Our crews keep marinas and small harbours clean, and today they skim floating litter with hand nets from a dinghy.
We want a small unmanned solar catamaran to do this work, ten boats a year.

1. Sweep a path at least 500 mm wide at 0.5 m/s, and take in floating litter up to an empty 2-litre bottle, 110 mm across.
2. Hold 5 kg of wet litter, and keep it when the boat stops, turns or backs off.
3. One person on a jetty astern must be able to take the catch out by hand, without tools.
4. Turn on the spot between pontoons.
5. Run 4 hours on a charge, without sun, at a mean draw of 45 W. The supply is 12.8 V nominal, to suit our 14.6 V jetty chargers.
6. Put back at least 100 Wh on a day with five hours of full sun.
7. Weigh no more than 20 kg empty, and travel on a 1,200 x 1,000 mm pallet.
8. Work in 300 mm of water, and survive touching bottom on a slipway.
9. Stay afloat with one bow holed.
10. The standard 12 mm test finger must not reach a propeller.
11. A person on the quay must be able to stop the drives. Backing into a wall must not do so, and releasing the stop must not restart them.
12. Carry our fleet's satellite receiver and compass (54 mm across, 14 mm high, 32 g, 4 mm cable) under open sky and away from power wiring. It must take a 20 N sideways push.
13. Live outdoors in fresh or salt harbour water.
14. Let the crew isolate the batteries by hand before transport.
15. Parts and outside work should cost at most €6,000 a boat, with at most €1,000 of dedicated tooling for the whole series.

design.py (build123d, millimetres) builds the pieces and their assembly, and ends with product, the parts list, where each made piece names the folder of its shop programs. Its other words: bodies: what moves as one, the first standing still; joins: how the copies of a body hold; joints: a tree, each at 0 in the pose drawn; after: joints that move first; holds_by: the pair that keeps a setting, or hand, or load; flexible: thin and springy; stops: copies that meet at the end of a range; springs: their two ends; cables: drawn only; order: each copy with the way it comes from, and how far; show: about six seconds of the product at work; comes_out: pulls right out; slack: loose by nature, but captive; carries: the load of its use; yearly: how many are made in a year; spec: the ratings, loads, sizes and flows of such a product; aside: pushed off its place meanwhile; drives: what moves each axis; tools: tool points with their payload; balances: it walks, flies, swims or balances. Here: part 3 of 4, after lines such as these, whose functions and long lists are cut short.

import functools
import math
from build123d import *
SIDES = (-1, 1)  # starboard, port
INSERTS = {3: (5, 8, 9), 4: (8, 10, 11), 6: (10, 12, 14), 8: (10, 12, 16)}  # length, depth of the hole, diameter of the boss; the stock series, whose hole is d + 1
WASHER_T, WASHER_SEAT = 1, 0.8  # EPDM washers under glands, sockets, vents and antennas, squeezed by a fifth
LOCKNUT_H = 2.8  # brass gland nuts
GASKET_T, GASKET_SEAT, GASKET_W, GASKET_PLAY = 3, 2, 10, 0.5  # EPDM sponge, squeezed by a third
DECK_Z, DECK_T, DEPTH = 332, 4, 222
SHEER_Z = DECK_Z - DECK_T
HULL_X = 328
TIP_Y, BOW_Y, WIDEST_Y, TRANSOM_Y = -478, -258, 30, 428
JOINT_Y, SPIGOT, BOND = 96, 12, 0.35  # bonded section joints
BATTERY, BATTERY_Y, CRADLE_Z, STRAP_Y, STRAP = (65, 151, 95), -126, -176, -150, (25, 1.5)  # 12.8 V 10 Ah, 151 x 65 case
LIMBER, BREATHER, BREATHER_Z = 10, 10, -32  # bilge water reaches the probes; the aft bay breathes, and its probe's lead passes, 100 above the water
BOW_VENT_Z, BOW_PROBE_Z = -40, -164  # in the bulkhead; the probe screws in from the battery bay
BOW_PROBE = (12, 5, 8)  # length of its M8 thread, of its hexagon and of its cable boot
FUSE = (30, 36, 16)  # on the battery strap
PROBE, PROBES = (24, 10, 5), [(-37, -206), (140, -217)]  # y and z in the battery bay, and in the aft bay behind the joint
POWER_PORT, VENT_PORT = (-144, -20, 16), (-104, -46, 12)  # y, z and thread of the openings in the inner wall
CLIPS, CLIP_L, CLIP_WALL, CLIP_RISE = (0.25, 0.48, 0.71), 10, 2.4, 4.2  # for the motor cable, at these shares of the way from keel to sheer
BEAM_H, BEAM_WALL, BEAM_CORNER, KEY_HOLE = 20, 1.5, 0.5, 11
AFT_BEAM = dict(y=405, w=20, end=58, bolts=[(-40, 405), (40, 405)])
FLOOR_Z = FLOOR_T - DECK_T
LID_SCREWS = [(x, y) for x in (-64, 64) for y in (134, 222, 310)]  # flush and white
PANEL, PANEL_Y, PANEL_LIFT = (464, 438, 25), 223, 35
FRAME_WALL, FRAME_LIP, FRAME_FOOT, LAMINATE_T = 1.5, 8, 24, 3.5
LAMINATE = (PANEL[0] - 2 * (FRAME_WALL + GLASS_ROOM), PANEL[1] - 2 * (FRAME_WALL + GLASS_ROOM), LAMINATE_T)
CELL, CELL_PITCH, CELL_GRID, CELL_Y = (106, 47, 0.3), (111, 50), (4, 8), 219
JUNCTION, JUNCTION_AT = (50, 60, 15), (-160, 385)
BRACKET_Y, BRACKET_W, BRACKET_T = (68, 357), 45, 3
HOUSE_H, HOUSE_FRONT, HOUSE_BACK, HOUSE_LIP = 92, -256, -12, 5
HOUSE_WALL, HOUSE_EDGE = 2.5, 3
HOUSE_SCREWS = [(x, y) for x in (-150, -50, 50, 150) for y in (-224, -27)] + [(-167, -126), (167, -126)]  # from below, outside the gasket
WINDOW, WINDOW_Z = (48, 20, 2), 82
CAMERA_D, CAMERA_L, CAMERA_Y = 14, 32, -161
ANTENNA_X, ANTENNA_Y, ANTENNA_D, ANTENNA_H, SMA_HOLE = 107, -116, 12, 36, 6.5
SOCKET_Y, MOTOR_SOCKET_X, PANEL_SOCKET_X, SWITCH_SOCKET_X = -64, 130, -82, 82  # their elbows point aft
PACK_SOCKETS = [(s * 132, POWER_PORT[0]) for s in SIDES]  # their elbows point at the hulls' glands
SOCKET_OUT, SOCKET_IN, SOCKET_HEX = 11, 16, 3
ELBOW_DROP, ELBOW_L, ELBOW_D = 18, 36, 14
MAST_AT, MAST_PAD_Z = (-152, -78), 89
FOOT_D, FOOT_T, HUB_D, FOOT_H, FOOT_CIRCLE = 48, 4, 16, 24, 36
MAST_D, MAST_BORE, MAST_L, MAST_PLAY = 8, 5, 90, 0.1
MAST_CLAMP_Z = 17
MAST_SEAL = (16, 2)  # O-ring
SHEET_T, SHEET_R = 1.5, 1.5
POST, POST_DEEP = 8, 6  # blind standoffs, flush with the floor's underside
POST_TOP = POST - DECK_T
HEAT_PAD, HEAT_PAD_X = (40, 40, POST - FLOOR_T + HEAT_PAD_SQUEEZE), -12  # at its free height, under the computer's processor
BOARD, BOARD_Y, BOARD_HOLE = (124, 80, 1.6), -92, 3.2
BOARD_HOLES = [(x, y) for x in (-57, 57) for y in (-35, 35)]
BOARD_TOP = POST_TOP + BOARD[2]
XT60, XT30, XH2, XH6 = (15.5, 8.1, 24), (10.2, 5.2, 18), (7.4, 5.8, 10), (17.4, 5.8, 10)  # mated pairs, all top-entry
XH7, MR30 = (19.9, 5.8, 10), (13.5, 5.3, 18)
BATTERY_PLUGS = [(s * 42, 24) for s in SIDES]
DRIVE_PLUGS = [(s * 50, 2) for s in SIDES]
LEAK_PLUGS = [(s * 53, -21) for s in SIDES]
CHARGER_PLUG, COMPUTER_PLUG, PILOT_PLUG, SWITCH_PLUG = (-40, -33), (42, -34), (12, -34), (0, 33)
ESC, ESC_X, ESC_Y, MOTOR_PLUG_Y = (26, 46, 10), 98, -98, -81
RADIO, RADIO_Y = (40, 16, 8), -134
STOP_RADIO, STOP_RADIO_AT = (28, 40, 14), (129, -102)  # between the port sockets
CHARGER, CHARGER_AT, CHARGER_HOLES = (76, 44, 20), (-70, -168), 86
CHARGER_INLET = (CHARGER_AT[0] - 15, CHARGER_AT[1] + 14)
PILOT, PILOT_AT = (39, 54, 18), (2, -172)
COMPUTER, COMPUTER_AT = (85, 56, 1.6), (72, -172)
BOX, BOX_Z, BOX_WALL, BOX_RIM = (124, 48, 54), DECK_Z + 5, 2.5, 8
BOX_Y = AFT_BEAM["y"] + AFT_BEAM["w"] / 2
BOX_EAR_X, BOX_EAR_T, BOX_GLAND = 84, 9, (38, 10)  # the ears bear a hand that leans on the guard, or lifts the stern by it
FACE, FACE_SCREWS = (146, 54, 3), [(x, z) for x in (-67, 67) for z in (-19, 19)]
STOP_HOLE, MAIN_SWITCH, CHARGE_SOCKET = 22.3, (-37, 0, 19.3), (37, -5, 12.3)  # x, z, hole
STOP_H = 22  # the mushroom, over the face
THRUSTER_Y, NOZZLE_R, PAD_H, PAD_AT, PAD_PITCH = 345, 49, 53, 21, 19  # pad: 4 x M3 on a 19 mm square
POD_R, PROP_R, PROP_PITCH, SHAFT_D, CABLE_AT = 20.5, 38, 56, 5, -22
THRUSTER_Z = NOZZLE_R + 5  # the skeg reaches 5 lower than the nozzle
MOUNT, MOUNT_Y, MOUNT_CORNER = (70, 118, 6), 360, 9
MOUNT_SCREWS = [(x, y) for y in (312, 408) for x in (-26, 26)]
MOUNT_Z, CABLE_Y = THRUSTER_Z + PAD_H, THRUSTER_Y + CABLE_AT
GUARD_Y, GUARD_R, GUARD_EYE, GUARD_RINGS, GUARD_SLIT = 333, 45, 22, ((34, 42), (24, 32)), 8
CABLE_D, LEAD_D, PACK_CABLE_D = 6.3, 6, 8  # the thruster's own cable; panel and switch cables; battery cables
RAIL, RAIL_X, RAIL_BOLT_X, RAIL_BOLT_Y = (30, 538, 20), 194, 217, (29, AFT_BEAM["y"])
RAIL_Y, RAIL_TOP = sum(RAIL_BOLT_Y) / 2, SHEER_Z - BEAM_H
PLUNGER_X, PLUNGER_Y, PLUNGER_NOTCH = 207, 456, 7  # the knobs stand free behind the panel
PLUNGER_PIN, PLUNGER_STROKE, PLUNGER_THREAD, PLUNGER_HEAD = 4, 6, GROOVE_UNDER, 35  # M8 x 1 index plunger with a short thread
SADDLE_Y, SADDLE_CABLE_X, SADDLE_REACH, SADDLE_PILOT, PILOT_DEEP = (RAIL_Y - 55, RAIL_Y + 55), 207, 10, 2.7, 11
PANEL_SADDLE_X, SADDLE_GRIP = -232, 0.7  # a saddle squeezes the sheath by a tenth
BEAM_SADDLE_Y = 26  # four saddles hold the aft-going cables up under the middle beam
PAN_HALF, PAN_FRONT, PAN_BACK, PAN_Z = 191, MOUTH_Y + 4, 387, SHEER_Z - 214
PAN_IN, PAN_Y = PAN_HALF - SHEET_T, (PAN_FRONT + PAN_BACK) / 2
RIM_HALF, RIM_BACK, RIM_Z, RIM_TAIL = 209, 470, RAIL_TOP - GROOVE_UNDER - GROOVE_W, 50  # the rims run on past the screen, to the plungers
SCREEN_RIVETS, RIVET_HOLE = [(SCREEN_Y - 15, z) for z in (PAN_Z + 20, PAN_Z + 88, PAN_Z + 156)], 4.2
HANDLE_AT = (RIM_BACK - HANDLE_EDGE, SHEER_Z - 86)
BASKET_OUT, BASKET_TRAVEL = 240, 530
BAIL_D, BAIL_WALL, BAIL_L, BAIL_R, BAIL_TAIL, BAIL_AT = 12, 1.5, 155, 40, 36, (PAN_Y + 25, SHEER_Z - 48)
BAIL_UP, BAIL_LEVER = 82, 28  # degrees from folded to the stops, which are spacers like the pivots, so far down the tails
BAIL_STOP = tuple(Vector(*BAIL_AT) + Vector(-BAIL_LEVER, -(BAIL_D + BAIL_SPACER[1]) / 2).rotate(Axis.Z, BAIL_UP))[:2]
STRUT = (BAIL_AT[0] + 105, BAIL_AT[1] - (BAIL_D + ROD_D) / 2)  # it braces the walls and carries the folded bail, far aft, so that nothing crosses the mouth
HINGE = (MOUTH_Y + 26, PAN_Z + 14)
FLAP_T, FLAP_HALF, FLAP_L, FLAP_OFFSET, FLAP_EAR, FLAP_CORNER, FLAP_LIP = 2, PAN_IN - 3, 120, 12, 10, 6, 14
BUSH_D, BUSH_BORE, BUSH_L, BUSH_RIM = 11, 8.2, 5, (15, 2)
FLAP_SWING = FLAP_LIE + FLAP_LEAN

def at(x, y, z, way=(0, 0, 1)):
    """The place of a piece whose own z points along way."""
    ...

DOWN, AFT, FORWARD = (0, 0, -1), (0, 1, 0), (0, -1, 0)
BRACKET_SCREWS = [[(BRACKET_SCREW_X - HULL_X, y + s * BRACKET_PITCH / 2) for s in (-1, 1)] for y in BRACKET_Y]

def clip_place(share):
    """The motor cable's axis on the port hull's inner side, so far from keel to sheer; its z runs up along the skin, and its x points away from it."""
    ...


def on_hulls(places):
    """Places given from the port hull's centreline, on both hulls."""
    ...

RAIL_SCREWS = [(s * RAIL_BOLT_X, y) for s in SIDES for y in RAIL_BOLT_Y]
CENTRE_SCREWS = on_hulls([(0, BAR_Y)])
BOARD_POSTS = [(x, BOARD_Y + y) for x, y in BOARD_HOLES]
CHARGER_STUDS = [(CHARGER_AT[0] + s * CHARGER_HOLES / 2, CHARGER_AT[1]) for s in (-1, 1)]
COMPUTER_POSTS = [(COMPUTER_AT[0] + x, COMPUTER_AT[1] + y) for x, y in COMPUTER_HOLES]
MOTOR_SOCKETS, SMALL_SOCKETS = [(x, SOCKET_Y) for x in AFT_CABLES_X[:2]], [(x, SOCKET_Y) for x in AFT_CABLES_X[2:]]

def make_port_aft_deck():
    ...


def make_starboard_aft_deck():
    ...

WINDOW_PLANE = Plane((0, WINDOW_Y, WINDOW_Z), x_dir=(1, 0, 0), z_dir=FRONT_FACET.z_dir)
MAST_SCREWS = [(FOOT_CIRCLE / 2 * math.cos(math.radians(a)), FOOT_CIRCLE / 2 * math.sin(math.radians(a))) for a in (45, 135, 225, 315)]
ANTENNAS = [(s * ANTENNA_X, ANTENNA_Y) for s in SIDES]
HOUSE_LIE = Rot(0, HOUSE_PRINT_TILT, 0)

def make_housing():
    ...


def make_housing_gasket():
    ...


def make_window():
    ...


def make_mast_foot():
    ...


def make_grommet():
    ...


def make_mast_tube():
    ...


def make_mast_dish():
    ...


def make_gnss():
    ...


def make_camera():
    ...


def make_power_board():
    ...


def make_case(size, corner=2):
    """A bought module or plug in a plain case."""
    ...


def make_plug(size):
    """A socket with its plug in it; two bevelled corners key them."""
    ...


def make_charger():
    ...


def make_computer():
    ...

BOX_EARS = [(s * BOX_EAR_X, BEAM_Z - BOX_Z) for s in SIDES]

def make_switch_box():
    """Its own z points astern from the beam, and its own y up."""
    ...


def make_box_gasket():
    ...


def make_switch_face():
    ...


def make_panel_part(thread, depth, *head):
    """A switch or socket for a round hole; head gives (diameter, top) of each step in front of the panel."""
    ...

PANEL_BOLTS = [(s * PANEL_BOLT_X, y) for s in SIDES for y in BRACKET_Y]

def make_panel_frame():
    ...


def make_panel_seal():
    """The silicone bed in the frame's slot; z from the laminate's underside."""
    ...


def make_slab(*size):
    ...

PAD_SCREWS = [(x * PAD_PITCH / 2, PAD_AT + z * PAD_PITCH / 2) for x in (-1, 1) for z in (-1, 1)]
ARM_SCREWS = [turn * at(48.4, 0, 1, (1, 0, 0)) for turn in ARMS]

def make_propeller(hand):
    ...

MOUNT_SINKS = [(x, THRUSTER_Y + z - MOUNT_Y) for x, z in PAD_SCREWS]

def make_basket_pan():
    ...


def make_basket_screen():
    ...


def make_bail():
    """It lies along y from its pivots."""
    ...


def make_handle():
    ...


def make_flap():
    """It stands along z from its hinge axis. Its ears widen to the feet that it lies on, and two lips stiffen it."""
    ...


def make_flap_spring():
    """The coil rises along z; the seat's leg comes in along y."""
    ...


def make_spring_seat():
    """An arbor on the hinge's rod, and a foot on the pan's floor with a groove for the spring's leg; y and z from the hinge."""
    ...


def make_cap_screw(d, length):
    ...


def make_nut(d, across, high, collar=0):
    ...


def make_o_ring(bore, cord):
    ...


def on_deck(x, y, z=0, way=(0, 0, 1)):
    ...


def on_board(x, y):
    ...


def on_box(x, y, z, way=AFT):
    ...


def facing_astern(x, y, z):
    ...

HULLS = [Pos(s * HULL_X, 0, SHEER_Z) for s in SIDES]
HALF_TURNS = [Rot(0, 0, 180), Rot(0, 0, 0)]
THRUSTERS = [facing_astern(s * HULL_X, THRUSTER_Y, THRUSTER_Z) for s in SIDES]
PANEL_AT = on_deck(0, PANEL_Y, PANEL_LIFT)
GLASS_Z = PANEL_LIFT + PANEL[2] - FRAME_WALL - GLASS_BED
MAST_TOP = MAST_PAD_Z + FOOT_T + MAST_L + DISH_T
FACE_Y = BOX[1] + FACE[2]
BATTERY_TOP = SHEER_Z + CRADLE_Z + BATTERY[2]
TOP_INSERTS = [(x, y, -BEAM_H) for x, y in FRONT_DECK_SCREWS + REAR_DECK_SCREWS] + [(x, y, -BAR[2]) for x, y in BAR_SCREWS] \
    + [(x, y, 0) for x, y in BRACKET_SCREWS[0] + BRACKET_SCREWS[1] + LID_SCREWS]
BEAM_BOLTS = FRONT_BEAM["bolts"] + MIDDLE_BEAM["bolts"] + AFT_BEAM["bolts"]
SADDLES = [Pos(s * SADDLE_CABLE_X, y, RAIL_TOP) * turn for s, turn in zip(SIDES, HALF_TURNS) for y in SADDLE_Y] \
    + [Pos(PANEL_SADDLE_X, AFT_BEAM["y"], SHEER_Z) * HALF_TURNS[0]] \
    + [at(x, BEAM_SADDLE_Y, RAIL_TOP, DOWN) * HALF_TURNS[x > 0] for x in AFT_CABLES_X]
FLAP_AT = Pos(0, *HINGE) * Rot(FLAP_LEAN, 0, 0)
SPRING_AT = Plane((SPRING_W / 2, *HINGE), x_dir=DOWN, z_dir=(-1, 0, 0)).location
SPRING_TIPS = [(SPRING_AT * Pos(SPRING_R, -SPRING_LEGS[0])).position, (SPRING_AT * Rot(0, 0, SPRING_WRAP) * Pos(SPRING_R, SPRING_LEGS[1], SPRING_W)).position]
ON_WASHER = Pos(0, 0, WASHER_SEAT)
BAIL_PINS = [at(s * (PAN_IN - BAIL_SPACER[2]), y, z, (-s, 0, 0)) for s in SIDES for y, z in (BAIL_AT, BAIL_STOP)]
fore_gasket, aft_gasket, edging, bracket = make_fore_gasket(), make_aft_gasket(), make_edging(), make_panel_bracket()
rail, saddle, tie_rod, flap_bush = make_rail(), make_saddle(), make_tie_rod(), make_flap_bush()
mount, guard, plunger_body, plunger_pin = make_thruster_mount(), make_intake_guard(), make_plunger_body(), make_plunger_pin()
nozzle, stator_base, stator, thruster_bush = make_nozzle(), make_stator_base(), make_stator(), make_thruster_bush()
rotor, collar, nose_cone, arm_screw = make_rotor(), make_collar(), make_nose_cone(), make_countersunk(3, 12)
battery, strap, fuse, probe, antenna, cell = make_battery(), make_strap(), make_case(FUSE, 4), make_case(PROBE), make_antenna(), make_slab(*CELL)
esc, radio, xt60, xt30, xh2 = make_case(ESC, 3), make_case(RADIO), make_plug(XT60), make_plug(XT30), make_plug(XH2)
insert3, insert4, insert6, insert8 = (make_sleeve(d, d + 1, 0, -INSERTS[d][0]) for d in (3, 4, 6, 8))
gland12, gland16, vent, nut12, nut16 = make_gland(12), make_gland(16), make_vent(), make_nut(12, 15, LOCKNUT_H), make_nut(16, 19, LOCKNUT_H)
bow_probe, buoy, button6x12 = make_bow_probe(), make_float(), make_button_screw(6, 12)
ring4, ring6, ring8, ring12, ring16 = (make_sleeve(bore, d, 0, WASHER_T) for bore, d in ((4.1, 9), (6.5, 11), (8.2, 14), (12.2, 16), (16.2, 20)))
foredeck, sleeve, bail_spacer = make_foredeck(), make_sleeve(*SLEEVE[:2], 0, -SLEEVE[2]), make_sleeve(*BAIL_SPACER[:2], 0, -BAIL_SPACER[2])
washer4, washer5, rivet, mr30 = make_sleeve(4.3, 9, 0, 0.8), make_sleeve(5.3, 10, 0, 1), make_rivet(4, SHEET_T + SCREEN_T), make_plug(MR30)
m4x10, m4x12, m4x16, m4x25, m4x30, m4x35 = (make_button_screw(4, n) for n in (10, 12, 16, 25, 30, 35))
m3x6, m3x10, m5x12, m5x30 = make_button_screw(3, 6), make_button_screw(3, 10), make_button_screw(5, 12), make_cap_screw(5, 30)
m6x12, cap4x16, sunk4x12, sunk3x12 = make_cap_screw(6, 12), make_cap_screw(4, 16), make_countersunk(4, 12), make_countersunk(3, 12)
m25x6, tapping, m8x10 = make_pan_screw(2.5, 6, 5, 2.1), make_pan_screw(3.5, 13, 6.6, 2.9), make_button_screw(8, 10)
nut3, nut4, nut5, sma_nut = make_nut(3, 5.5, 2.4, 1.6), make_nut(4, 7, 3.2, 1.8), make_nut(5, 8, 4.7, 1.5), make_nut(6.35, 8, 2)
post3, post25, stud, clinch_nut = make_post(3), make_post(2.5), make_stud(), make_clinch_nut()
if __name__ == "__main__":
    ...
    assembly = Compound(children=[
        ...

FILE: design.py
        *[on_deck(x, y, WASHER_SEAT) * m4x12 for x, y in CENTRE_SCREWS],  # Hatch screw
        *[on_deck(x, y) * ring4 for x, y in CENTRE_SCREWS],  # Sealing washer
        on_deck(-HULL_X, 0) * make_starboard_aft_deck(),  # Starboard aft deck-1
        on_deck(HULL_X, 0) * make_port_aft_deck(),  # Port aft deck-1
        *[on_deck(x, y) * sunk4x12 for x, y in on_hulls(LID_SCREWS)],  # Aft deck screw
        *[hull * edging for hull in HULLS],  # Edging
        on_deck(0, 0) * HOUSE_LIE.inverse() * make_housing(),  # Housing-1
        on_deck(0, 0, FLOOR_Z) * make_housing_gasket(),  # Housing gasket-1
        *[on_deck(x, y, FLOOR_Z, DOWN) * insert4 for x, y in HOUSE_SCREWS],  # Housing insert
        *[on_deck(x, y, -DECK_T, DOWN) * m4x10 for x, y in HOUSE_SCREWS],  # Housing screw
        on_deck(0, 0) * WINDOW_PLANE.location * Pos(0, 0, -WINDOW[2]) * make_window(),  # Camera window-1
        on_deck(0, CAMERA_Y, WINDOW_Z, FORWARD) * make_camera(),  # Camera-1
        *[on_deck(x, y, HOUSE_H) * ring6 for x, y in ANTENNAS],  # Antenna washer
        *[on_deck(x, y, HOUSE_H) * ON_WASHER * antenna for x, y in ANTENNAS],  # Antenna
        *[on_deck(x, y, HOUSE_H - HOUSE_WALL, DOWN) * sma_nut for x, y in ANTENNAS],  # Antenna nut

        on_deck(*MAST_AT, MAST_PAD_Z - MAST_SEAL[1] / 4) * make_o_ring(*MAST_SEAL),  # Mast seal-1
        on_deck(*MAST_AT, MAST_PAD_Z) * make_mast_foot(),  # Mast foot-1
        *[on_deck(MAST_AT[0] + x, MAST_AT[1] + y, MAST_PAD_Z) * insert3 for x, y in MAST_SCREWS],  # Mast insert
        *[on_deck(MAST_AT[0] + x, MAST_AT[1] + y, MAST_PAD_Z + FOOT_T) * m3x10 for x, y in MAST_SCREWS],  # Mast screw
        on_deck(*MAST_AT, MAST_PAD_Z + FOOT_T) * make_mast_tube(),  # Mast tube-1
        on_deck(MAST_AT[0] + MAST_D / 2 + 6, MAST_AT[1], MAST_PAD_Z + MAST_CLAMP_Z, (1, 0, 0)) * make_cap_screw(3, 6),  # Mast clamp screw-1
        on_deck(*MAST_AT, MAST_PAD_Z) * make_grommet(),  # Mast grommet-1
        on_deck(*MAST_AT, MAST_TOP, DOWN) * make_mast_dish(),  # Mast dish-1
        on_deck(*MAST_AT, MAST_TOP) * make_gnss(),  # Satellite receiver-1
        *[on_deck(x, y, -DECK_T) * post3 for x, y in BOARD_POSTS],  # Board standoff
        *[on_deck(x, y, -DECK_T) * post25 for x, y in COMPUTER_POSTS],  # Computer standoff
        *[on_deck(x, y, -DECK_T) * stud for x, y in CHARGER_STUDS],  # Charger stud
        *[on_deck(x, y, FLOOR_Z + 2) * nut3 for x, y in CHARGER_STUDS],  # Charger nut
        on_deck(0, BOARD_Y, POST_TOP) * make_power_board(),  # Power board-1
        *[on_board(x, y) * m3x6 for x, y in BOARD_HOLES],  # Board screw
        *[on_board(x, y) * xt60 for x, y in BATTERY_PLUGS],  # Battery plug
        *[on_board(x, y) * xt30 for x, y in DRIVE_PLUGS + [CHARGER_PLUG]],  # Drive plug
        *[on_board(x, y) * xh2 for x, y in LEAK_PLUGS + [COMPUTER_PLUG]],  # Two-way plug
        on_board(*PILOT_PLUG) * make_plug(XH7),  # Autopilot plug-1
        on_board(*SWITCH_PLUG) * make_plug(XH6),  # Switch plug-1
        *[on_deck(s * ESC_X, ESC_Y, FLOOR_Z) * esc for s in SIDES],  # Speed controller
        *[on_deck(s * ESC_X, MOTOR_PLUG_Y, FLOOR_Z + ESC[2]) * mr30 for s in SIDES],  # Motor plug
        on_deck(-ESC_X, RADIO_Y, FLOOR_Z) * radio,  # Radio receiver-1
        on_deck(ESC_X, RADIO_Y, FLOOR_Z) * radio,  # Telemetry radio-1
        on_deck(*STOP_RADIO_AT, FLOOR_Z) * make_case(STOP_RADIO),  # Stop receiver-1
        on_deck(*CHARGER_AT, FLOOR_Z) * make_charger(),  # Solar charger-1
        on_deck(*CHARGER_INLET, FLOOR_Z + CHARGER[2]) * xt30,  # Charger plug-1
        on_deck(*PILOT_AT, FLOOR_Z) * make_case(PILOT, 4),  # Autopilot-1
        on_deck(COMPUTER_AT[0] + HEAT_PAD_X, COMPUTER_AT[1], FLOOR_Z) * make_slab(*HEAT_PAD),  # Thermal pad-1
        on_deck(*COMPUTER_AT, POST_TOP) * make_computer(),  # Computer-1
        *[on_deck(x, y, POST_TOP + COMPUTER[2]) * m25x6 for x, y in COMPUTER_POSTS],  # Computer screw
        facing_astern(0, BOX_Y, BOX_Z) * make_switch_box(),  # Switch box-1
        facing_astern(0, BOX_Y + BOX[1] - GASKET_SEAT, BOX_Z) * make_box_gasket(),  # Box gasket-1
        facing_astern(0, BOX_Y + BOX[1], BOX_Z) * make_switch_face(),  # Switch face-1
        *[on_box(x, BOX[1], z) * insert3 for x, z in FACE_SCREWS],  # Box insert
        *[on_box(x, FACE_Y, z) * m3x10 for x, z in FACE_SCREWS],  # Face screw
        *[on_box(x, BOX_EAR_T, z) * m4x35 for x, z in BOX_EARS],  # Box bolt
        *[on_box(x, -AFT_BEAM["w"], z, FORWARD) * nut4 for x, z in BOX_EARS],  # Box nut
        on_box(0, FACE_Y, 0) * make_panel_part(22, 30, (28, 5), (16, 12), (32, STOP_H)),  # Stop button-1
        on_box(0, BOX[1], 0, FORWARD) * make_nut(22, 25, 3),  # Stop button nut-1
        on_box(MAIN_SWITCH[0], FACE_Y, MAIN_SWITCH[1]) * make_panel_part(19, 30, (22, 2), (15, 4)),  # Main switch-1
        on_box(MAIN_SWITCH[0], BOX[1], MAIN_SWITCH[1], FORWARD) * make_nut(19, 22, 3),  # Main switch nut-1
        on_box(CHARGE_SOCKET[0], FACE_Y, CHARGE_SOCKET[1]) * make_panel_part(12, 18, (19, 3), (16, 14)),  # Charge socket-1
        on_box(CHARGE_SOCKET[0], BOX[1], CHARGE_SOCKET[1], FORWARD) * nut12,  # Socket nut-1
        PANEL_AT * make_panel_frame(),  # Panel frame-1
        on_deck(0, PANEL_Y, GLASS_Z - LAMINATE_T) * make_slab(*LAMINATE),  # Panel laminate-1
        on_deck(0, PANEL_Y, GLASS_Z - LAMINATE_T) * make_panel_seal(),  # Panel seal-1
        *[on_deck(0, CELL_Y, GLASS_Z) * place * cell for place in GridLocations(*CELL_PITCH, *CELL_GRID).local_locations],  # Solar cell
        on_deck(*JUNCTION_AT, GLASS_Z - LAMINATE_T, DOWN) * make_case(JUNCTION, 4),  # Junction box-1
        *[on_deck(0, y) * turn * bracket for turn in HALF_TURNS for y in BRACKET_Y],  # Panel bracket
        *[on_deck(x, y, PANEL_LIFT - BRACKET_T, DOWN) * m5x12 for x, y in PANEL_BOLTS],  # Panel bolt
        *[on_deck(x, y, PANEL_LIFT + FRAME_WALL) * nut5 for x, y in PANEL_BOLTS],  # Panel nut
        *[on_deck(x, y, BRACKET_T) * m4x16 for x, y in on_hulls(BRACKET_SCREWS[0])],  # Bracket screw
        *[on_deck(x, y, BRACKET_T) * m4x16 for x, y in on_hulls(BRACKET_SCREWS[1])],  # Aft bracket screw
        *[place * nozzle for place in THRUSTERS],  # Thruster nozzle
        *[place * stator_base for place in THRUSTERS],  # Thruster stator base
        *[place * stator for place in THRUSTERS],  # Thruster stator
        *[place * seat * thruster_bush for place in THRUSTERS for seat in (at(0, 0, -9, DOWN), at(0, 0, 15))],  # Thruster bearing
        *[place * nose_cone for place in THRUSTERS],  # Thruster nose cone
        *[place * seat * arm_screw for place in THRUSTERS for seat in ARM_SCREWS],  # Thruster arm screw
        *[place * rotor for place in THRUSTERS],  # Thruster rotor
        *[place * collar for place in THRUSTERS],  # Thruster collar
        THRUSTERS[0] * make_propeller(-1),  # Starboard propeller-1
        THRUSTERS[1] * make_propeller(1),  # Port propeller-1
        *[Pos(s * HULL_X, MOUNT_Y, MOUNT_Z) * mount for s in SIDES],  # Thruster mount
        *[at(x, MOUNT_Y + y, MOUNT_Z + MOUNT[2]) * sunk3x12 for x, y in on_hulls(MOUNT_SINKS)],  # Pad screw
        *[Pos(s * HULL_X, MOUNT_Y, THRUSTER_Z) * turn * Pos(0, GUARD_Y - MOUNT_Y) * guard for turn in HALF_TURNS[::-1] for s in SIDES],  # Intake guard
        *[at(x, y, MOUNT_Z - SHEET_T, DOWN) * cap4x16 for x, y in on_hulls(MOUNT_SCREWS)],  # Mount screw
        *[Pos(s * RAIL_X, RAIL_Y, RAIL_TOP) * turn * rail for s, turn in zip(SIDES, HALF_TURNS)],  # Rail
        *[at(x, y, RAIL_TOP + BEAM_WALL) * m5x30 for x, y in RAIL_SCREWS],  # Rail bolt
        *[at(x, y, RAIL_TOP - RAIL[2], DOWN) * washer5 for x, y in RAIL_SCREWS],  # Rail washer
        *[at(x, y, RAIL_TOP - RAIL[2] - 1, DOWN) * nut5 for x, y in RAIL_SCREWS],  # Rail nut
        *[at(s * PLUNGER_X, PLUNGER_Y, RAIL_TOP) * plunger_body for s in SIDES],  # Plunger body
        *[at(s * PLUNGER_X, PLUNGER_Y, RAIL_TOP) * plunger_pin for s in SIDES],  # Plunger pin
        *[place * saddle for place in SADDLES],  # Cable saddle
        *[place * Pos(SADDLE_REACH, 0, 4) * tapping for place in SADDLES],  # Saddle screw
        make_basket_pan(),  # Basket pan-1
        make_basket_screen(),  # Basket screen-1
        *[at(s * PAN_HALF, y, z, (s, 0, 0)) * rivet for s in SIDES for y, z in SCREEN_RIVETS],  # Screen rivet
        *[at(s * PAN_HALF, *HINGE, (s, 0, 0)) * m4x12 for s in SIDES],  # Hinge screw
        *[at(s * PAN_HALF, *STRUT, (s, 0, 0)) * m4x12 for s in SIDES],  # Basket screw
        Pos(0, *HANDLE_AT) * make_handle(),  # Basket handle-1
        *[at(s * PAN_IN, *HANDLE_AT, (-s, 0, 0)) * buoy for s in SIDES],  # Basket float
        *[at(s * PAN_HALF, *HANDLE_AT, (s, 0, 0)) * button6x12 for s in SIDES],  # Handle screw
        *[Pos(0, y, z) * tie_rod for y, z in (HINGE, STRUT)],  # Tie rod
        Pos(0, *BAIL_AT) * make_bail(),  # Bail-1
        *[pin * bail_spacer for pin in BAIL_PINS],  # Bail spacer
        *[pin * washer4 for pin in BAIL_PINS],  # Bail washer
        *[pin * Pos(0, 0, 0.8) * m4x25 for pin in BAIL_PINS],  # Bail screw
        *[at(s * PAN_HALF, y, z, (s, 0, 0)) * nut4 for s in SIDES for y, z in (BAIL_AT, BAIL_STOP)],  # Basket nut
        FLAP_AT * make_flap(),  # Flap-1
        Pos(0, *HINGE) * make_spring_seat(),  # Spring seat-1
        SPRING_AT * make_flap_spring(),  # Flap spring-1
        *[at(s * (FLAP_HALF + BUSH_RIM[1]), *HINGE, (-s, 0, 0)) * flap_bush for s in SIDES],  # Flap bush
    ])


# ======== Cables
# Each outside cable is made up on the bench and ends in a keyed elbow plug under the housing's floor, so no plug passes a gland.
# With its ten screws out, the housing lifts straight up past the panel, and all six plugs stay in. Only the leads of its antennas, mast and camera
# go with it; they have 80 mm of slack and unplug inside. Every other lead stays on the floor, 9 or more inside the gasket's flange.
# A sheathed cable or a twisted pair is drawn as one line

def rounded(d, *corners):
    """Points and directions of a cable that runs straight between the corners and rounds each at 3.3 diameters."""
    points = [Vector(*p) for p in corners]
    ways = [(b - a).normalized() for a, b in zip(points, points[1:])]
    stops = [(points[0], ways[0])]
    for corner, before, after in zip(points[1:], ways, ways[1:]):
        turn, r = math.radians(before.get_angle(after)), 3.3 * d
        reach = r * math.tan(turn / 2)
        stops.append((corner - before * reach, before))
        if turn > 0.8:
            stops.append((corner + (after - before).normalized() * (r / math.cos(turn / 2) - r), (before + after).normalized()))
        stops.append((corner + after * reach, after))
    return [*stops, (points[-1], ways[-1])]


def cable(d, stops, finish="black rubber"):
    return {"d": d, "finish": finish, "through": [["boat", [round(v, 2) for v in p], [round(v, 4) for v in way]] for p, way in stops]}


def lead(d, *corners, finish="black rubber"):
    return cable(d, rounded(d, *corners), finish)


def above_deck(*corners):
    return [(x, y, DECK_Z + z) for x, y, z in corners]


def inside(d, *corners, finish="black rubber"):
    """A lead with z from the deck."""
    return lead(d, *above_deck(*corners), finish=finish)


def arch(d, start, end, high, finish="black rubber"):
    """A lead in the housing from one upright plug over to another."""
    return inside(d, start, (*start[:2], high), (*end[:2], high), end, finish=finish)


def plug_top(place, size):
    return place[0], BOARD_Y + place[1], BOARD_TOP + size[2]


ELBOW_Z, SOCKET_TOP = SHEER_Z - WASHER_SEAT - ELBOW_DROP, SOCKET_IN - DECK_T - WASHER_SEAT  # a socket's top is from the deck


def to_plug(x, d):
    """The last corners of a cable that comes from astern: through its saddle under the middle beam, and up to its elbow."""
    under, end = RAIL_TOP - d / 2, SOCKET_Y + ELBOW_L
    return [(x, BEAM_SADDLE_Y + 26, under), (x, end + 17, under), (x, end + 5, ELBOW_Z), (x, end, ELBOW_Z)]


def motor_cable(s):
    """From the pod round the bilge through the hull's clips, along the rail, and under the middle beam to its plug."""
    flip = lambda v: Vector(s * v.X, v.Y, v.Z)
    clips = [(flip(place.origin + Vector(HULL_X, 0, SHEER_Z)), flip(place.z_dir)) for place in map(clip_place, CLIPS)]
    to_level = lambda clip, z: clip[0] + clip[1] * ((z - clip[0].Z) / clip[1].Z)
    under, rail_z, rail_x = MOUNT_Z - 10, RAIL_TOP + CABLE_D / 2, s * SADDLE_CABLE_X
    return cable(CABLE_D, [
        *rounded(CABLE_D, (s * HULL_X, CABLE_Y, THRUSTER_Z + POD_R), (s * HULL_X, CABLE_Y, under), to_level(clips[0], under), clips[0][0]), *clips[1:-1],
        *rounded(CABLE_D, clips[-1][0], to_level(clips[-1], rail_z + 4), (rail_x, SADDLE_Y[1] + 18, rail_z), (rail_x, SADDLE_Y[0] - 20, rail_z),
                 (rail_x - s * 40, SADDLE_Y[0] - 65, rail_z), *to_plug(s * MOTOR_SOCKET_X, CABLE_D))])


def side_cables(k):
    s, (socket_x, socket_y) = SIDES[k], PACK_SOCKETS[k]
    hull, esc_x, stub = s * HULL_X, s * ESC_X, s * ANTENNA_X
    battery_plug, leak_plug, drive_plug = plug_top(BATTERY_PLUGS[k], XT60), plug_top(LEAK_PLUGS[k], XH2), plug_top(DRIVE_PLUGS[k], XT30)
    esc_top, pilot_top, radio_top = FLOOR_Z + ESC[2], FLOOR_Z + PILOT[2], FLOOR_Z + RADIO[2]
    tab_y, fuse_y, fuse_top = BATTERY_Y + 58, STRAP_Y + FUSE[1] / 2, BATTERY_TOP + STRAP[1] + FUSE[2]
    port_y, port_z, breather_z = POWER_PORT[0], SHEER_Z + POWER_PORT[1], SHEER_Z + BREATHER_Z
    bow_y, bow_z = BOW_Y + INSERTS[8][0] + WASHER_SEAT + sum(BOW_PROBE[1:]), SHEER_Z + BOW_PROBE_Z
    (fore_y, fore_z), (aft_y, aft_z) = [(y, SHEER_Z + z + PROBE[2]) for y, z in PROBES]
    return [
        *[lead(3.5, (hull + x, tab_y, BATTERY_TOP + 4), (hull + x, tab_y - 14, BATTERY_TOP + 4), (hull + x * 0.4, fuse_y + 14, BATTERY_TOP + 5),
               (hull + x * 0.4, fuse_y, BATTERY_TOP + 5), finish=colour)
          for x, colour in ((-22, "red rubber"), (22, "black rubber"))],
        # the battery cable stays close under the floor, as high as the beams
        lead(PACK_CABLE_D, (hull, port_y, fuse_top), (hull, port_y, port_z), (socket_x + s * (ELBOW_L + 24), port_y, port_z), (socket_x + s * ELBOW_L, socket_y, ELBOW_Z)),
        lead(3, (hull, bow_y, bow_z), (hull, bow_y + 16, bow_z), (hull, bow_y + 16, fuse_top - 5), (hull, fuse_y - FUSE[1], fuse_top - 5), finish="grey rubber"),
        lead(3, (hull - 4, fore_y, fore_z), (hull - 4, fore_y, fuse_top - 5), (hull - 4, fuse_y, fuse_top - 5), finish="grey rubber"),
        lead(3, (hull, aft_y, aft_z), (hull, aft_y, aft_z + 11), (hull, JOINT_Y + 20, aft_z + 11), (hull, JOINT_Y + 20, breather_z), (hull, -30, breather_z),
             (hull + 4, fuse_y + 30, fuse_top - 5), (hull + 4, fuse_y, fuse_top - 5), finish="grey rubber"),
        arch(6, (socket_x, socket_y, SOCKET_TOP), battery_plug, 54),
        arch(2.5, (socket_x - s * 2, socket_y - 5, SOCKET_TOP), leak_plug, 26, "grey rubber"),
        motor_cable(s),
        arch(5, (*MOTOR_SOCKETS[k], SOCKET_TOP), (esc_x, MOTOR_PLUG_Y, esc_top + MR30[2]), 46),
        arch(5, (esc_x, drive_plug[1], esc_top), drive_plug, 44, "red rubber"),
        arch(2, (esc_x - s * 6, ESC_Y - 18, esc_top), (PILOT_AT[0] + s * 12, PILOT_AT[1] + 10, pilot_top), 42, "white rubber"),
        inside(2, (stub, ANTENNA_Y, HOUSE_H + WASHER_SEAT - 9), (stub, ANTENNA_Y, 70), (s * 146, -150, 68), (s * 146, -178, 64), (stub, -178, 64),
               (stub, RADIO_Y, 64), (stub, RADIO_Y, radio_top)),
        arch(3.5, (esc_x - s * 12, RADIO_Y, radio_top), (PILOT_AT[0] + s * 13, PILOT_AT[1] + 2, pilot_top), 48, "white rubber"),
    ]


def centre_cables():
    pilot_top, header_top, charger_top, gland_z = FLOOR_Z + PILOT[2], POST_TOP + 10, FLOOR_Z + CHARGER[2], BOX_Z + BOX_GLAND[1]
    lead_z, saddle_z = DECK_Z + PANEL_LIFT + 8, SHEER_Z + LEAD_D / 2
    behind = lambda x, z, depth: (x, BOX_Y + FACE_Y - depth, BOX_Z + z)
    down_to_plug = lambda x: [(x, BEAM_SADDLE_Y + 80, DECK_Z + 6), *to_plug(x, LEAD_D)]
    splice, usb = (BOX_GLAND[0], BOX_Y + 9, gland_z), (COMPUTER_AT[0] + 27, COMPUTER_AT[1] + 18)
    return [
        # the panel's lead has a loop of slack at the starboard quarter
        lead(LEAD_D, (JUNCTION_AT[0] - JUNCTION[0] / 2, JUNCTION_AT[1] + 10, lead_z), (-194, JUNCTION_AT[1] + 10, lead_z - 5), (-208, JUNCTION_AT[1] + 10, lead_z - 17),
             (-258, JUNCTION_AT[1] + 10, lead_z - 24), (-308, 476, DECK_Z + 6), (PANEL_SADDLE_X, 476, saddle_z), (PANEL_SADDLE_X, 380, saddle_z), *down_to_plug(PANEL_SOCKET_X)),
        arch(4, (*SMALL_SOCKETS[0], SOCKET_TOP), (*CHARGER_INLET, charger_top + XT30[2]), 66),
        lead(LEAD_D, splice, (BOX_GLAND[0], 360, gland_z), *down_to_plug(SWITCH_SOCKET_X)),
        arch(3.5, (*SMALL_SOCKETS[1], SOCKET_TOP), plug_top(SWITCH_PLUG, XH6), 64),
        arch(2.5, (*STOP_RADIO_AT, FLOOR_Z + STOP_RADIO[2]), (SWITCH_SOCKET_X + 4, SOCKET_Y - 2, SOCKET_TOP), 56, "grey rubber"),
        lead(2, splice, behind(4, 0, 40), behind(4, 0, 30), finish="red rubber"),
        lead(2, splice, behind(MAIN_SWITCH[0], 5, 40), behind(MAIN_SWITCH[0], 5, 30), finish="white rubber"),
        lead(2, splice, behind(BOX_GLAND[0], BOX_GLAND[1], 34), behind(*CHARGE_SOCKET[:2], 26), behind(*CHARGE_SOCKET[:2], 18), finish="red rubber"),
        arch(4, (CHARGER_AT[0] + 10, CHARGER_AT[1] + 14, charger_top), plug_top(CHARGER_PLUG, XT30), 58, "red rubber"),
        arch(3, plug_top(COMPUTER_PLUG, XH2), (COMPUTER_AT[0] - 28, COMPUTER_AT[1] + 24.5, header_top), 30, "red rubber"),
        arch(3, plug_top(PILOT_PLUG, XH7), (PILOT_AT[0] + 4, PILOT_AT[1] + 20, pilot_top), 30, "white rubber"),
        arch(2.5, (PILOT_AT[0] + 12, PILOT_AT[1] - 6, pilot_top), (COMPUTER_AT[0] - 4, COMPUTER_AT[1] + 24.5, header_top), 34, "white rubber"),
        inside(3, (0, CAMERA_Y + CAMERA_L, WINDOW_Z), (0, -115, WINDOW_Z), (68, -115, WINDOW_Z), (68, -50, WINDOW_Z), (usb[0], -50, WINDOW_Z),
               (*usb, WINDOW_Z), (*usb, POST_TOP + 16)),
        inside(4, (*MAST_AT, MAST_TOP), (*MAST_AT, 52), (-140, -172, 52), (PILOT_AT[0] - 8, PILOT_AT[1] - 6, 52), (PILOT_AT[0] - 8, PILOT_AT[1] - 6, pilot_top)),
    ]


# ======== Product

def some(name, first, last=None):
    """The copies first to last of a piece, or with one number the first so many."""
    return [f"{name}-{n}" for n in (range(first, last + 1) if last else range(1, first + 1))]


def share(name, count, k):
    """The copies of a piece on side k, where each side has so many."""
    return some(name, k * count + 1, (k + 1) * count)


def put(copies, way=(0, 0, 1), travel=60):
    return {"put": [copies] if isinstance(copies, str) else copies, "from": list(way), "travel": travel}


def lead_in(copies, *moves):
    return {"put": [copies] if isinstance(copies, str) else copies, "path": [list(m) for m in moves]}


def made(folder, material, finish):
    return {"folder": folder, "material": material, "finish": finish}


def unit(name, material, finish, grams, **more):
    return {"bought": name, "material": material, "finish": finish, "grams": grams, **more}


def thread(male, d, pitch, z0, z1):
    return {"male": male, "d": d, "pitch": pitch, "from": [0, 0, z0], "to": [0, 0, z1]}


def standard(name, finish="stainless steel"):
    return {"bought": name, "material": "stainless steel 316", "finish": finish}


def lock_nut(d, pitch, high):
    return unit(f"nickel-plated brass locknut M{d}x{pitch}", "brass C360", "chrome", d / 5, threads=[thread(False, d, pitch, 0, high)])


def connector(name, kind, d, socket_grams, plug_grams):
    bought = f"keyed push-pull bulkhead connector M{d} IP68, {kind}, with elbow plug"
    return {f"{name} socket": unit(bought, "PA6", "black plastic", socket_grams, threads=[thread(True, d, 1.5, 0, -8)]),
            f"{name} plug": unit(bought, "PA6", "black plastic", plug_grams)}


def blind_post(d, pitch):
    return unit(f"blind self-clinching standoff M{d}x{POST}", "stainless steel 316", "stainless steel", 0.6, threads=[thread(False, d, pitch, POST, POST - POST_DEEP)])


def rubber_washer(size):
    return unit(f"flat EPDM sealing washer {size} x {WASHER_T}", "rubber EPDM", "black rubber", 0.2)


HAND = ("Starboard", "Port")
BLUE, DEEP_BLUE, WHITE, ALLOY = "#2f7fd6 paint", "#1c4f9e paint", "white plastic", "aluminium"
THRUSTER = "ducted thruster with flooded brushless motor, 12 V 130 W, 76 mm propeller"
SOLAR = "framed solar panel 18 V 30 W, 464 x 438 x 25"
CONTROLLER = "reversible brushless speed controller 12 V 20 A with MR30 motor socket and plug"
SOLAR_CHARGER = "MPPT solar charger 14.2 V 5 A for LiFePO4 with XT30 inlet socket and plug"
PLUNGER = "spring index plunger M8x1 with rest position, pin 4"
MID_INSERTS, MID_BOLTS = len(TOP_INSERTS) - len(LID_SCREWS) - 2, len(BEAM_BOLTS) - 2
PLUGS = [*some("Battery plug", 2), *some("Drive plug", 3), *some("Two-way plug", 3), "Autopilot plug-1", "Switch plug-1"]
TAPED = [*some("Speed controller", 2), "Radio receiver-1", "Telemetry radio-1", "Stop receiver-1", "Autopilot-1"]
CELLS = some("Solar cell", CELL_GRID[0] * CELL_GRID[1])
POSTS = some("Board standoff", 4) + some("Computer standoff", 4) + some("Charger stud", 2)
SOCKETS = [*some("Pack socket", 2), *some("Thruster socket", 2), "Panel socket-1", "Control socket-1"]


def thruster_body(k):
    return [f"Thruster {n}-{k + 1}" for n in ("nozzle", "stator base", "stator", "nose cone")] + share("Thruster bearing", 2, k) + share("Thruster arm screw", 4, k)


def thruster_rotor(k):
    return [f"Thruster rotor-{k + 1}", f"Thruster collar-{k + 1}", f"{HAND[k]} propeller-1"]


def hull_joins(k):
    mid, aft, n = f"{HAND[k]} mid hull-1", f"{HAND[k]} aft hull-1", k + 1
    decks, beams = share("Deck insert", len(TOP_INSERTS), k), share("Beam insert", len(BEAM_BOLTS), k)
    return [[f"Bow-{n}", mid, "glue"], [aft, mid, "glue"], [f"Bow foam-{n}", mid, "glue"], [f"Stern foam-{n}", aft, "glue"],
            [f"Edging-{n}", aft, "glue"], [f"Edging-{n}", mid, "glue"], [f"Fuse holder-{n}", f"Battery strap-{n}", "glue"], [f"Fore gasket-{n}", mid, "glue"],
            *[[probe, hull, "glue"] for probe, hull in zip(share("Leak probe", 2, k), (mid, aft))], [f"Drain insert-{n}", aft, "press"],
            [f"Drain insert-{n + 2}", mid, "press"], [f"Probe insert-{n}", mid, "press"],
            [f"Battery strap-{n}", f"Battery-{n}", "tie"], [f"Battery strap-{n}", mid, "tie"],
            *[[c, mid, "press"] for c in decks[:MID_INSERTS] + beams[:MID_BOLTS]],
            *[[c, aft, "press"] for c in decks[MID_INSERTS:] + beams[MID_BOLTS:] + share("Keel insert", 4, k)]]


def hull_steps(k):
    s, n = SIDES[k], k + 1
    return {"group": f"{HAND[k]} hull", "steps": [
        {"put": [f"{HAND[k]} mid hull-1"]}, put([f"Probe insert-{n}", f"Vent washer-{n + 3}"], FORWARD), put(f"Vent-{n + 3}", FORWARD),
        lead_in(f"Vent nut-{n + 3}", (0, 65, 0), (0, 0, 90)), put(f"Bow foam-{n}", FORWARD), put(f"Bow-{n}", FORWARD, 140), put(f"{HAND[k]} aft hull-1", AFT),
        put(share("Deck insert", len(TOP_INSERTS), k) + share("Beam insert", len(BEAM_BOLTS), k)), put(share("Keel insert", 4, k), DOWN),
        put(f"Drain insert-{n}", AFT), put(f"Drain washer-{n}", AFT), put(f"Drain screw-{n}", AFT),
        *[put(f"Drain {part}-{n + 2}", (-s, 0, 0), 120) for part in ("insert", "washer", "screw")],
        *[lead_in(f"{part}-{n}", (0, 20, 0), (0, 0, 100), (0, 45, 0), (0, 0, 110)) for part in ("Probe washer", "Bow probe")],
        put(share("Leak probe", 2, k), travel=230), put(f"Stern foam-{n}", travel=210),
        *[put([f"{fitting}{part}-{n}" for fitting in ("Power gland", "Vent")], (-s, 0, 0)) for part in (" washer", "")],
        *[lead_in(f"{fitting} nut-{n}", (s * 90, 0, 0), (0, 0, 90)) for fitting in ("Power gland", "Vent")],
        put(f"Battery-{n}", travel=200), {"put": [f"Battery strap-{n}"], "in_place": "threaded"},
        put(f"Fuse holder-{n}", travel=110), put(f"Hatch bar-{n}"), put(share("Bar screw", 2, k)), put([f"Fore gasket-{n}", f"Aft gasket-{n}"])]}


def thruster_steps(k):
    return [{"group": f"{HAND[k]} drive", "steps": [{"put": thruster_body(k) + thruster_rotor(k)}, put(f"Thruster mount-{k + 1}"), put(share("Pad screw", 4, k)),
                                                    put(f"Intake guard-{k + 1}", FORWARD), put(f"Intake guard-{k + 3}", AFT)]},
            put(f"@{HAND[k]} drive", DOWN), put(share("Mount screw", 4, k), DOWN, 120)]


product = {
    "name": "Solar litter-collecting catamaran",
    "yearly": 10,
    "pieces": {
        "Bow": made("bow", "PA12", BLUE),
        "Starboard mid hull": made("starboard_mid_hull", "PA12", BLUE),
        "Port mid hull": made("port_mid_hull", "PA12", BLUE),
        "Starboard aft hull": made("starboard_aft_hull", "PA12", BLUE),
        "Port aft hull": made("port_aft_hull", "PA12", BLUE),
        "Bow foam": made("bow_foam", "foam", "white foam"),
        "Stern foam": made("stern_foam", "foam", "white foam"),
        "Hatch bar": made("hatch_bar", "aluminium 6061-T6", ALLOY),
        "Aft gasket": made("aft_gasket", "foam", "black foam"),
        "Housing gasket": made("housing_gasket", "foam", "black foam"),
        "Box gasket": made("box_gasket", "foam", "black foam"),
        "Front beam": made("front_beam", "aluminium 6063-T6", "black anodised aluminium"),
        "Middle beam": made("middle_beam", "aluminium 6063-T6", ALLOY),
        "Aft beam": made("aft_beam", "aluminium 6063-T6", ALLOY),
        "Housing floor": made("housing_floor", "aluminium 5052-H32", "white paint"),
        "Foredeck": made("foredeck", "ASA", WHITE),
        "Starboard aft deck": made("starboard_aft_deck", "ASA", WHITE),
        "Port aft deck": made("port_aft_deck", "ASA", WHITE),
        "Edging": made("edging", "rubber EPDM", "black rubber"),
        "Housing": made("housing", "PA12", DEEP_BLUE),
        "Camera window": made("camera_window", "acrylic", "#15171a plastic"),
        "Mast foot": made("mast_foot", "aluminium 6061-T6", ALLOY),
        "Mast tube": made("mast_tube", "aluminium 6061-T6", ALLOY),
        "Mast dish": made("mast_dish", "aluminium 6061-T6", ALLOY),
        "Power board": made("power_board", "FR4", "green plastic"),
        "Switch box": made("switch_box", "PA12", DEEP_BLUE),
        "Switch face": made("switch_face", "aluminium 5052-H32", ALLOY),
        "Panel bracket": made("panel_bracket", "aluminium 5052-H32", "white paint"),
        "Thruster mount": made("thruster_mount", "acetal (POM)", "black plastic"),
        "Intake guard": made("intake_guard", "stainless steel 316", "stainless steel"),
        "Rail": made("rail", "HDPE", "black plastic"),
        "Cable saddle": made("cable_saddle", "PA12", "black plastic"),
        "Basket pan": made("basket_pan", "aluminium 5052-H32", ALLOY),
        "Basket screen": made("basket_screen", "aluminium 5052-H32", ALLOY),

        "Basket handle": made("basket_handle", "aluminium 6061-T6", ALLOY),
        "Tie rod": made("tie_rod", "aluminium 6061-T6", ALLOY),
        "Bail": made("bail", "aluminium 5052-H32", ALLOY),
        "Flap": made("flap", "PP", "black plastic"),
        "Flap bush": made("flap_bush", "acetal (POM)", "black plastic"),
        "Flap spring": {**made("flap_spring", "stainless steel 316", "stainless steel"), "flexible": True},
        "Spring seat": made("spring_seat", "PA12", "black plastic"),
        "Basket float": unit("closed-cell EVA rope float 110 x 130, bore 9.5", "foam", "black foam", 80),
        "Thruster nozzle": unit(THRUSTER, "PC", "black plastic", 110, threads=[
            {"male": False, "d": 3, "pitch": 0.5, "from": [x, PAD_H, z], "to": [x, PAD_H - 8, z]} for x, z in PAD_SCREWS]),
        "Thruster stator base": unit(THRUSTER, "PC", "black plastic", 22),
        "Thruster stator": unit(THRUSTER, "copper", "copper", 42),
        "Thruster bearing": unit(THRUSTER, "acetal (POM)", WHITE, 1),
        "Thruster nose cone": unit(THRUSTER, "PC", "black plastic", 30),
        "Thruster arm screw": unit(THRUSTER, "stainless steel 316", "stainless steel", 1),
        "Thruster rotor": unit(THRUSTER, "stainless steel 316", "stainless steel", 70),
        "Thruster collar": unit(THRUSTER, "stainless steel 316", "stainless steel", 4),
        "Starboard propeller": unit(THRUSTER, "PC", "#4f8fe0 plastic", 16),
        "Port propeller": unit(THRUSTER, "PC", "#4f8fe0 plastic", 16),
        "Panel frame": unit(SOLAR, "aluminium 6063-T6", "#d9dcdf paint", 450),
        "Panel laminate": unit(SOLAR, "glass", WHITE, 1750),
        "Panel seal": unit(SOLAR, "silicone", "white rubber", 20),
        "Solar cell": unit(SOLAR, "glass", "#14141f plastic", 2),
        "Junction box": unit(SOLAR, "PC", "black plastic", 50),
        "Battery": unit("LiFePO4 battery 12.8 V 10 Ah with 25 A protection board and thermistor", "ABS", "dark grey plastic", 1200),
        "Battery strap": unit("hook-and-loop webbing strap 25 x 400", "fabric", "black fabric", 10),
        "Fuse holder": unit("sealed blade fuse holder with 25 A fuse and keyed outlet for the pack and three probes", "PA6", "black plastic", 25),
        "Leak probe": unit("self-adhesive leak probe 5 V", "ABS", "orange plastic", 3),
        "Bow probe": unit("screw-in leak probe M8 IP68, 5 V", "PA6", "orange plastic", 4, threads=[thread(True, 8, 1.25, 0, -BOW_PROBE[0])]),
        "Camera": unit("USB barrel camera 5 V 1 W, 14 x 32", "ABS", "black plastic", 12),
        "Antenna": unit("stub antenna on SMA bulkhead", "TPE", "black plastic", 9, threads=[thread(True, 6.35, 0.706, 0, -9)]),
        "Antenna nut": unit("SMA nut 1/4-36", "brass C360", "brass", 0.4, threads=[thread(False, 6.35, 0.706, 0, 2)]),
        "Satellite receiver": unit("GNSS receiver with compass 5 V 0.5 W, 54 x 14", "ABS", "#1b1718 plastic", 32),
        "Speed controller": unit(CONTROLLER, "ABS", "#2458b8 plastic", 25),
        "Motor plug": unit(CONTROLLER, "PA6", "yellow plastic", 4),
        "Radio receiver": unit("radio control receiver 2.4 GHz 5 V", "ABS", "black plastic", 8),
        "Telemetry radio": unit("telemetry radio 868 MHz 5 V", "ABS", "black plastic", 12),
        # The hand-held part stays with the crew and is not drawn
        "Stop receiver": unit("hand-held radio stop with fail-safe receiver 12 V, whose contact opens within 1 s of a lost signal", "ABS", "red plastic", 20),
        "Solar charger": unit(SOLAR_CHARGER, "aluminium 6063-T6", "dark grey paint", 85),
        "Charger plug": unit(SOLAR_CHARGER, "PA6", "yellow plastic", 3),
        "Thermal pad": unit("soft thermal gap pad 40 x 40 x 7, 3 W/m K", "silicone", "grey rubber", 31),
        "Autopilot": unit("autopilot with inertial sensors 5 V 1.5 W", "ABS", "dark grey plastic", 40),
        "Computer": unit("single-board computer 5 V 5 W, 85 x 56", "FR4", "green plastic", 50),
        "Battery plug": unit("XT60 socket and plug 60 A", "PA6", "yellow plastic", 7),
        "Drive plug": unit("XT30 socket and plug 30 A", "PA6", "yellow plastic", 3),
        "Two-way plug": unit("JST XH socket and plug, 2-way 3 A", "PA6", WHITE, 1),
        "Autopilot plug": unit("JST XH socket and plug, 7-way 3 A", "PA6", WHITE, 1),
        "Switch plug": unit("JST XH socket and plug, 6-way 3 A", "PA6", WHITE, 1),
        **connector("Pack", "2 poles 30 A and 2 for signals", 16, 12, 20),
        **connector("Thruster", "3 poles 20 A", 16, 10, 20),
        **connector("Panel", "2 poles 5 A", 12, 6, 12),
        **connector("Control", "6 poles 3 A", 12, 6, 12),
        "Large socket nut": lock_nut(16, 1.5, LOCKNUT_H),
        "Small socket nut": lock_nut(12, 1.5, LOCKNUT_H),
        "Large socket washer": rubber_washer("16.2 x 20"),
        "Small socket washer": rubber_washer("12.2 x 16"),
        "Stop button": unit("latching stop button 22 mm IP67, normally closed, 3 A", "PA6", "red plastic", 45, threads=[thread(True, 22, 1, 0, -14)]),
        "Stop button nut": lock_nut(22, 1, 3),
        "Main switch": unit("latching push switch 19 mm IP67, 5 A", "stainless steel 316", "stainless steel", 22, threads=[thread(True, 19, 1, 0, -14)]),
        "Main switch nut": lock_nut(19, 1, 3),
        "Charge socket": unit("2-pole charge socket with cap IP67, 5 A", "PA6", "black plastic", 8, threads=[thread(True, 12, 1.5, 0, -12)]),
        "Socket nut": lock_nut(12, 1.5, LOCKNUT_H),
        "Plunger body": unit(PLUNGER, "stainless steel 316", "stainless steel", 10, threads=[thread(True, 8, 1, 0, -PLUNGER_THREAD)]),
        "Plunger pin": unit(PLUNGER, "stainless steel 316", "black plastic", 5),
        "Power gland": {"bought": "GLAND M16", "finish": "black plastic"},
        "Power gland nut": lock_nut(16, 1.5, LOCKNUT_H),
        "Gland": {"bought": "GLAND M12", "finish": "black plastic"},
        "Gland nut": lock_nut(12, 1.5, LOCKNUT_H),
        "Vent": unit("membrane vent M12x1.5", "PA6", "grey plastic", 3, threads=[thread(True, 12, 1.5, 0, -8)]),
        "Vent nut": lock_nut(12, 1.5, LOCKNUT_H),
        "Power gland washer": rubber_washer("16.2 x 20"),
        "Gland washer": rubber_washer("12.2 x 16"),
        "Vent washer": rubber_washer("12.2 x 16"),
        "Antenna washer": rubber_washer("6.5 x 11"),
        "Fore gasket": unit("self-adhesive hollow D seal 10 x 8 of EPDM sponge, joined to a ring", "foam", "black foam", 14),
        "Mast grommet": unit("sleeve grommet for a 6.5 hole and a 4 mm cable", "rubber EPDM", "black rubber", 0.2),
        "Beam spacer": unit("aluminium spacer 8 x 4.3 x 18.5", "aluminium 6061-T6", ALLOY, 1.7),
        "Bail spacer": unit("stainless spacer 6 x 4.3 x 13", "stainless steel 316", "stainless steel", 1.4),
        "Mast seal": {"bought": "ORING 16x2", "material": "rubber EPDM"},
        **{name: {"bought": "INSERT M4x8"} for name in ("Deck insert", "Housing insert")},
        "Keel insert": standard("INSERT M4x8"),  # under water the inserts are stainless, like their screws
        **{name: standard("INSERT M8x10") for name in ("Drain insert", "Probe insert")},
        **{name: {"bought": "INSERT M3x5"} for name in ("Mast insert", "Box insert")},
        "Beam insert": {"bought": "INSERT M6x10"},
        "Board standoff": blind_post(3, 0.5),
        "Computer standoff": blind_post(2.5, 0.45),
        "Charger stud": standard("STUD M3x10"),
        "Charger nut": standard("ISO10511 M3"),
        **{name: unit("bonded EPDM sealing washer M8, 14 x 1", "rubber EPDM", "black rubber", 0.8) for name in ("Drain washer", "Probe washer")},
        "Sealing washer": unit("bonded EPDM sealing washer M4, 9 x 1", "rubber EPDM", "black rubber", 0.3),  # the steel ring that the screw seats on is not drawn
        "Deck screw": standard("ISO7380 M4x30", "blackened steel"),
        "Hatch screw": standard("ISO7380 M4x12", "blackened steel"),
        "Bracket screw": standard("ISO7380 M4x16", "blackened steel"),
        "Aft bracket screw": standard("ISO7380 M4x16"),
        "Drain screw": standard("ISO7380 M8x10"),
        "Mast clamp screw": standard("ISO4762 M3x6"),
        "Aft deck screw": standard("ISO10642 M4x12", "white paint"),
        "Mast screw": standard("ISO7380 M3x10", "blackened steel"),
        "Floor screw": standard("ISO7380 M4x25"),
        "Floor nut": standard("CLINCH M4"),
        "Bar screw": standard("ISO10642 M4x12"),
        "Beam screw": standard("ISO4762 M6x12"),
        "Housing screw": standard("ISO7380 M4x10"),
        "Board screw": standard("ISO7380 M3x6"),
        "Computer screw": standard("ISO7045 M2.5x6"),
        "Face screw": standard("ISO7380 M3x10"),
        "Box bolt": standard("ISO7380 M4x35"),
        "Box nut": standard("ISO10511 M4"),
        "Panel bolt": standard("ISO7380 M5x12"),
        "Panel nut": standard("ISO7040 M5"),
        "Pad screw": standard("ISO10642 M3x12"),
        "Mount screw": standard("ISO4762 M4x16"),
        "Rail bolt": standard("ISO4762 M5x30"),
        "Rail washer": standard("ISO7089 M5"),
        "Rail nut": standard("ISO7040 M5"),
        "Saddle screw": standard("TAPPING 3.5x13"),
        "Basket screw": standard("ISO7380 M4x12"),
        "Handle screw": standard("ISO7380 M6x12"),
        "Basket nut": standard("ISO10511 M4"),
        "Bail screw": standard("ISO7380 M4x25"),
        "Bail washer": standard("ISO7089 M4"),
        "Hinge screw": {"bought": "ISO7380 M4x12", "material": "PA6", "finish": "black plastic"},  # under water the basket's fasteners are nylon screws and aluminium rivets
        "Screen rivet": {"bought": "RIVET 4x3", "material": "aluminium 5052-H32", "finish": ALLOY},
    },
    "bodies": {
        "boat": ["Port mid hull-1"],
        "starboard rotor": thruster_rotor(0),
        "port rotor": thruster_rotor(1),
        "starboard pin": ["Plunger pin-1"],
        "port pin": ["Plunger pin-2"],
        "basket": ["Basket pan-1", "Basket screen-1", "Basket handle-1", "Spring seat-1", "Flap spring-1", *some("Screen rivet", 6),
                   *[c for name in ("Tie rod", "Hinge screw", "Basket screw", "Handle screw", "Basket float") for c in some(name, 2)],
                   *[c for name in ("Bail spacer", "Bail washer", "Bail screw", "Basket nut") for c in some(name, 4)]],
        "flap": ["Flap-1", *some("Flap bush", 2)],
        "bail": ["Bail-1"],
    },
    # Hull joints and mast are bonded with epoxy; foam, edging, window, camera and the floor's clinched parts are bedded in polyurethane sealant.
    # Screws in inserts, clinch nuts and tapped metal have a dry nylon locking patch, and all other nuts on screws are self-locking.
    # No liquid threadlocker is used, since it cracks polycarbonate and ASA. The pad screws go into the thrusters dry, at 0.2 N m.
    "joins": [
        *hull_joins(0), *hull_joins(1),
        *[[c, "Housing-1", "press"] for c in some("Housing insert", len(HOUSE_SCREWS)) + some("Mast insert", 4)],
        *[[c, "Switch box-1", "press"] for c in some("Box insert", 4)],
        *[[c, "Housing floor-1", "press"] for c in some("Floor nut", 4) + POSTS],
        *[[c, "Housing floor-1", "glue"] for c in [*TAPED, "Thermal pad-1"]], ["Housing gasket-1", "Housing-1", "glue"],
        *[[c, "Power board-1", "solder"] for c in PLUGS],  # only the socket is soldered; its plug is drawn in one with it
        *[[c, "Panel laminate-1", "glue"] for c in ["Panel seal-1", "Junction box-1"]], ["Panel seal-1", "Panel frame-1", "glue"],  # by the panel's maker
        *[[c, "Panel laminate-1", "glue"] for c in CELLS],  # the cells are laminated under the glass, and drawn on it
        ["Camera window-1", "Housing-1", "glue"], ["Camera-1", "Housing-1", "glue"],
        ["Mast tube-1", "Mast foot-1", "glue"], ["Mast grommet-1", "Mast foot-1", "press"],
        ["Mast dish-1", "Mast tube-1", "glue"], ["Satellite receiver-1", "Mast dish-1", "glue"],
        *[[c, "Basket handle-1", "press"] for c in some("Basket float", 2)],
    ],
    "joints": [
        *[{"name": f"{h} propeller", "type": "hinge", "on": "boat", "moves": f"{h} rotor", "at": [s * HULL_X, THRUSTER_Y, THRUSTER_Z], "axis": [0, -s, 0]}
          for h, s in zip(("starboard", "port"), SIDES)],
        *[{"name": f"{h} lock", "type": "slide", "on": "boat", "moves": f"{h} pin", "at": [s * PLUNGER_X, PLUNGER_Y, RAIL_TOP], "axis": [0, 0, 1],
           "range": [0, PLUNGER_STROKE], "holds_by": [f"Plunger pin-{n}", f"Plunger body-{n}"]} for h, s, n in zip(("starboard", "port"), SIDES, (1, 2))],
        {"name": "basket slide", "type": "slide", "on": "boat", "moves": "basket", "at": [0, RAIL_Y, RIM_Z], "axis": [0, 1, 0], "range": [0, BASKET_TRAVEL],
         "comes_out": True, "after": {"starboard lock": PLUNGER_STROKE, "port lock": PLUNGER_STROKE}},
        {"name": "flap", "type": "hinge", "on": "basket", "moves": "flap", "at": [0, *HINGE], "axis": [-1, 0, 0], "range": [0, FLAP_SWING], "holds_by": "load"},
        {"name": "bail", "type": "hinge", "on": "basket", "moves": "bail", "at": [0, *BAIL_AT], "axis": [1, 0, 0], "range": [0, BAIL_UP], "slack": True,
         "holds_by": "hand", "after": {"port lock": PLUNGER_STROKE, "basket slide": BASKET_OUT}},
    ],
    "stops": [
        {"joint": "basket slide", "at": 0, "between": ["Basket pan-1", "Port mid hull-1"]},
        {"joint": "flap", "at": 0, "between": ["Flap-1", "Basket pan-1"]},
        {"joint": "flap", "at": FLAP_SWING, "between": ["Flap-1", "Basket pan-1"]},
        {"joint": "bail", "at": 0, "between": ["Bail-1", "Tie rod-2"]},
        {"joint": "bail", "at": BAIL_UP, "between": ["Bail-1", "Bail spacer-2"]},
    ],
    "springs": [{"copy": "Flap spring-1", "from": ["basket", list(SPRING_TIPS[0])], "to": ["flap", list(SPRING_TIPS[1])]}],
    # Direct drive: 130 W at 3,000 rpm and 75% gives 0.31 N m, and about 23 N of thrust a side between the two guards.
    "drives": [{"joint": f"{h} propeller", "by": [f"Thruster stator-{n}", f"Thruster rotor-{n}"], "rated": 0.3, "peak": 0.4, "speed": 18000}
               for h, n in (("starboard", 1), ("port", 2))],
    "tools": [{"on": "Basket pan-1", "at": [0, PAN_Y, PAN_Z + SHEET_T], "payload_kg": 5}],
    "carries": [{"on": ["Basket pan-1"], "newtons": 50}],
    "balances": True,  # it swims; ashore it rests bow down on its skegs and its two keels, with the thrusters clear, and it is carried by its crossbeams
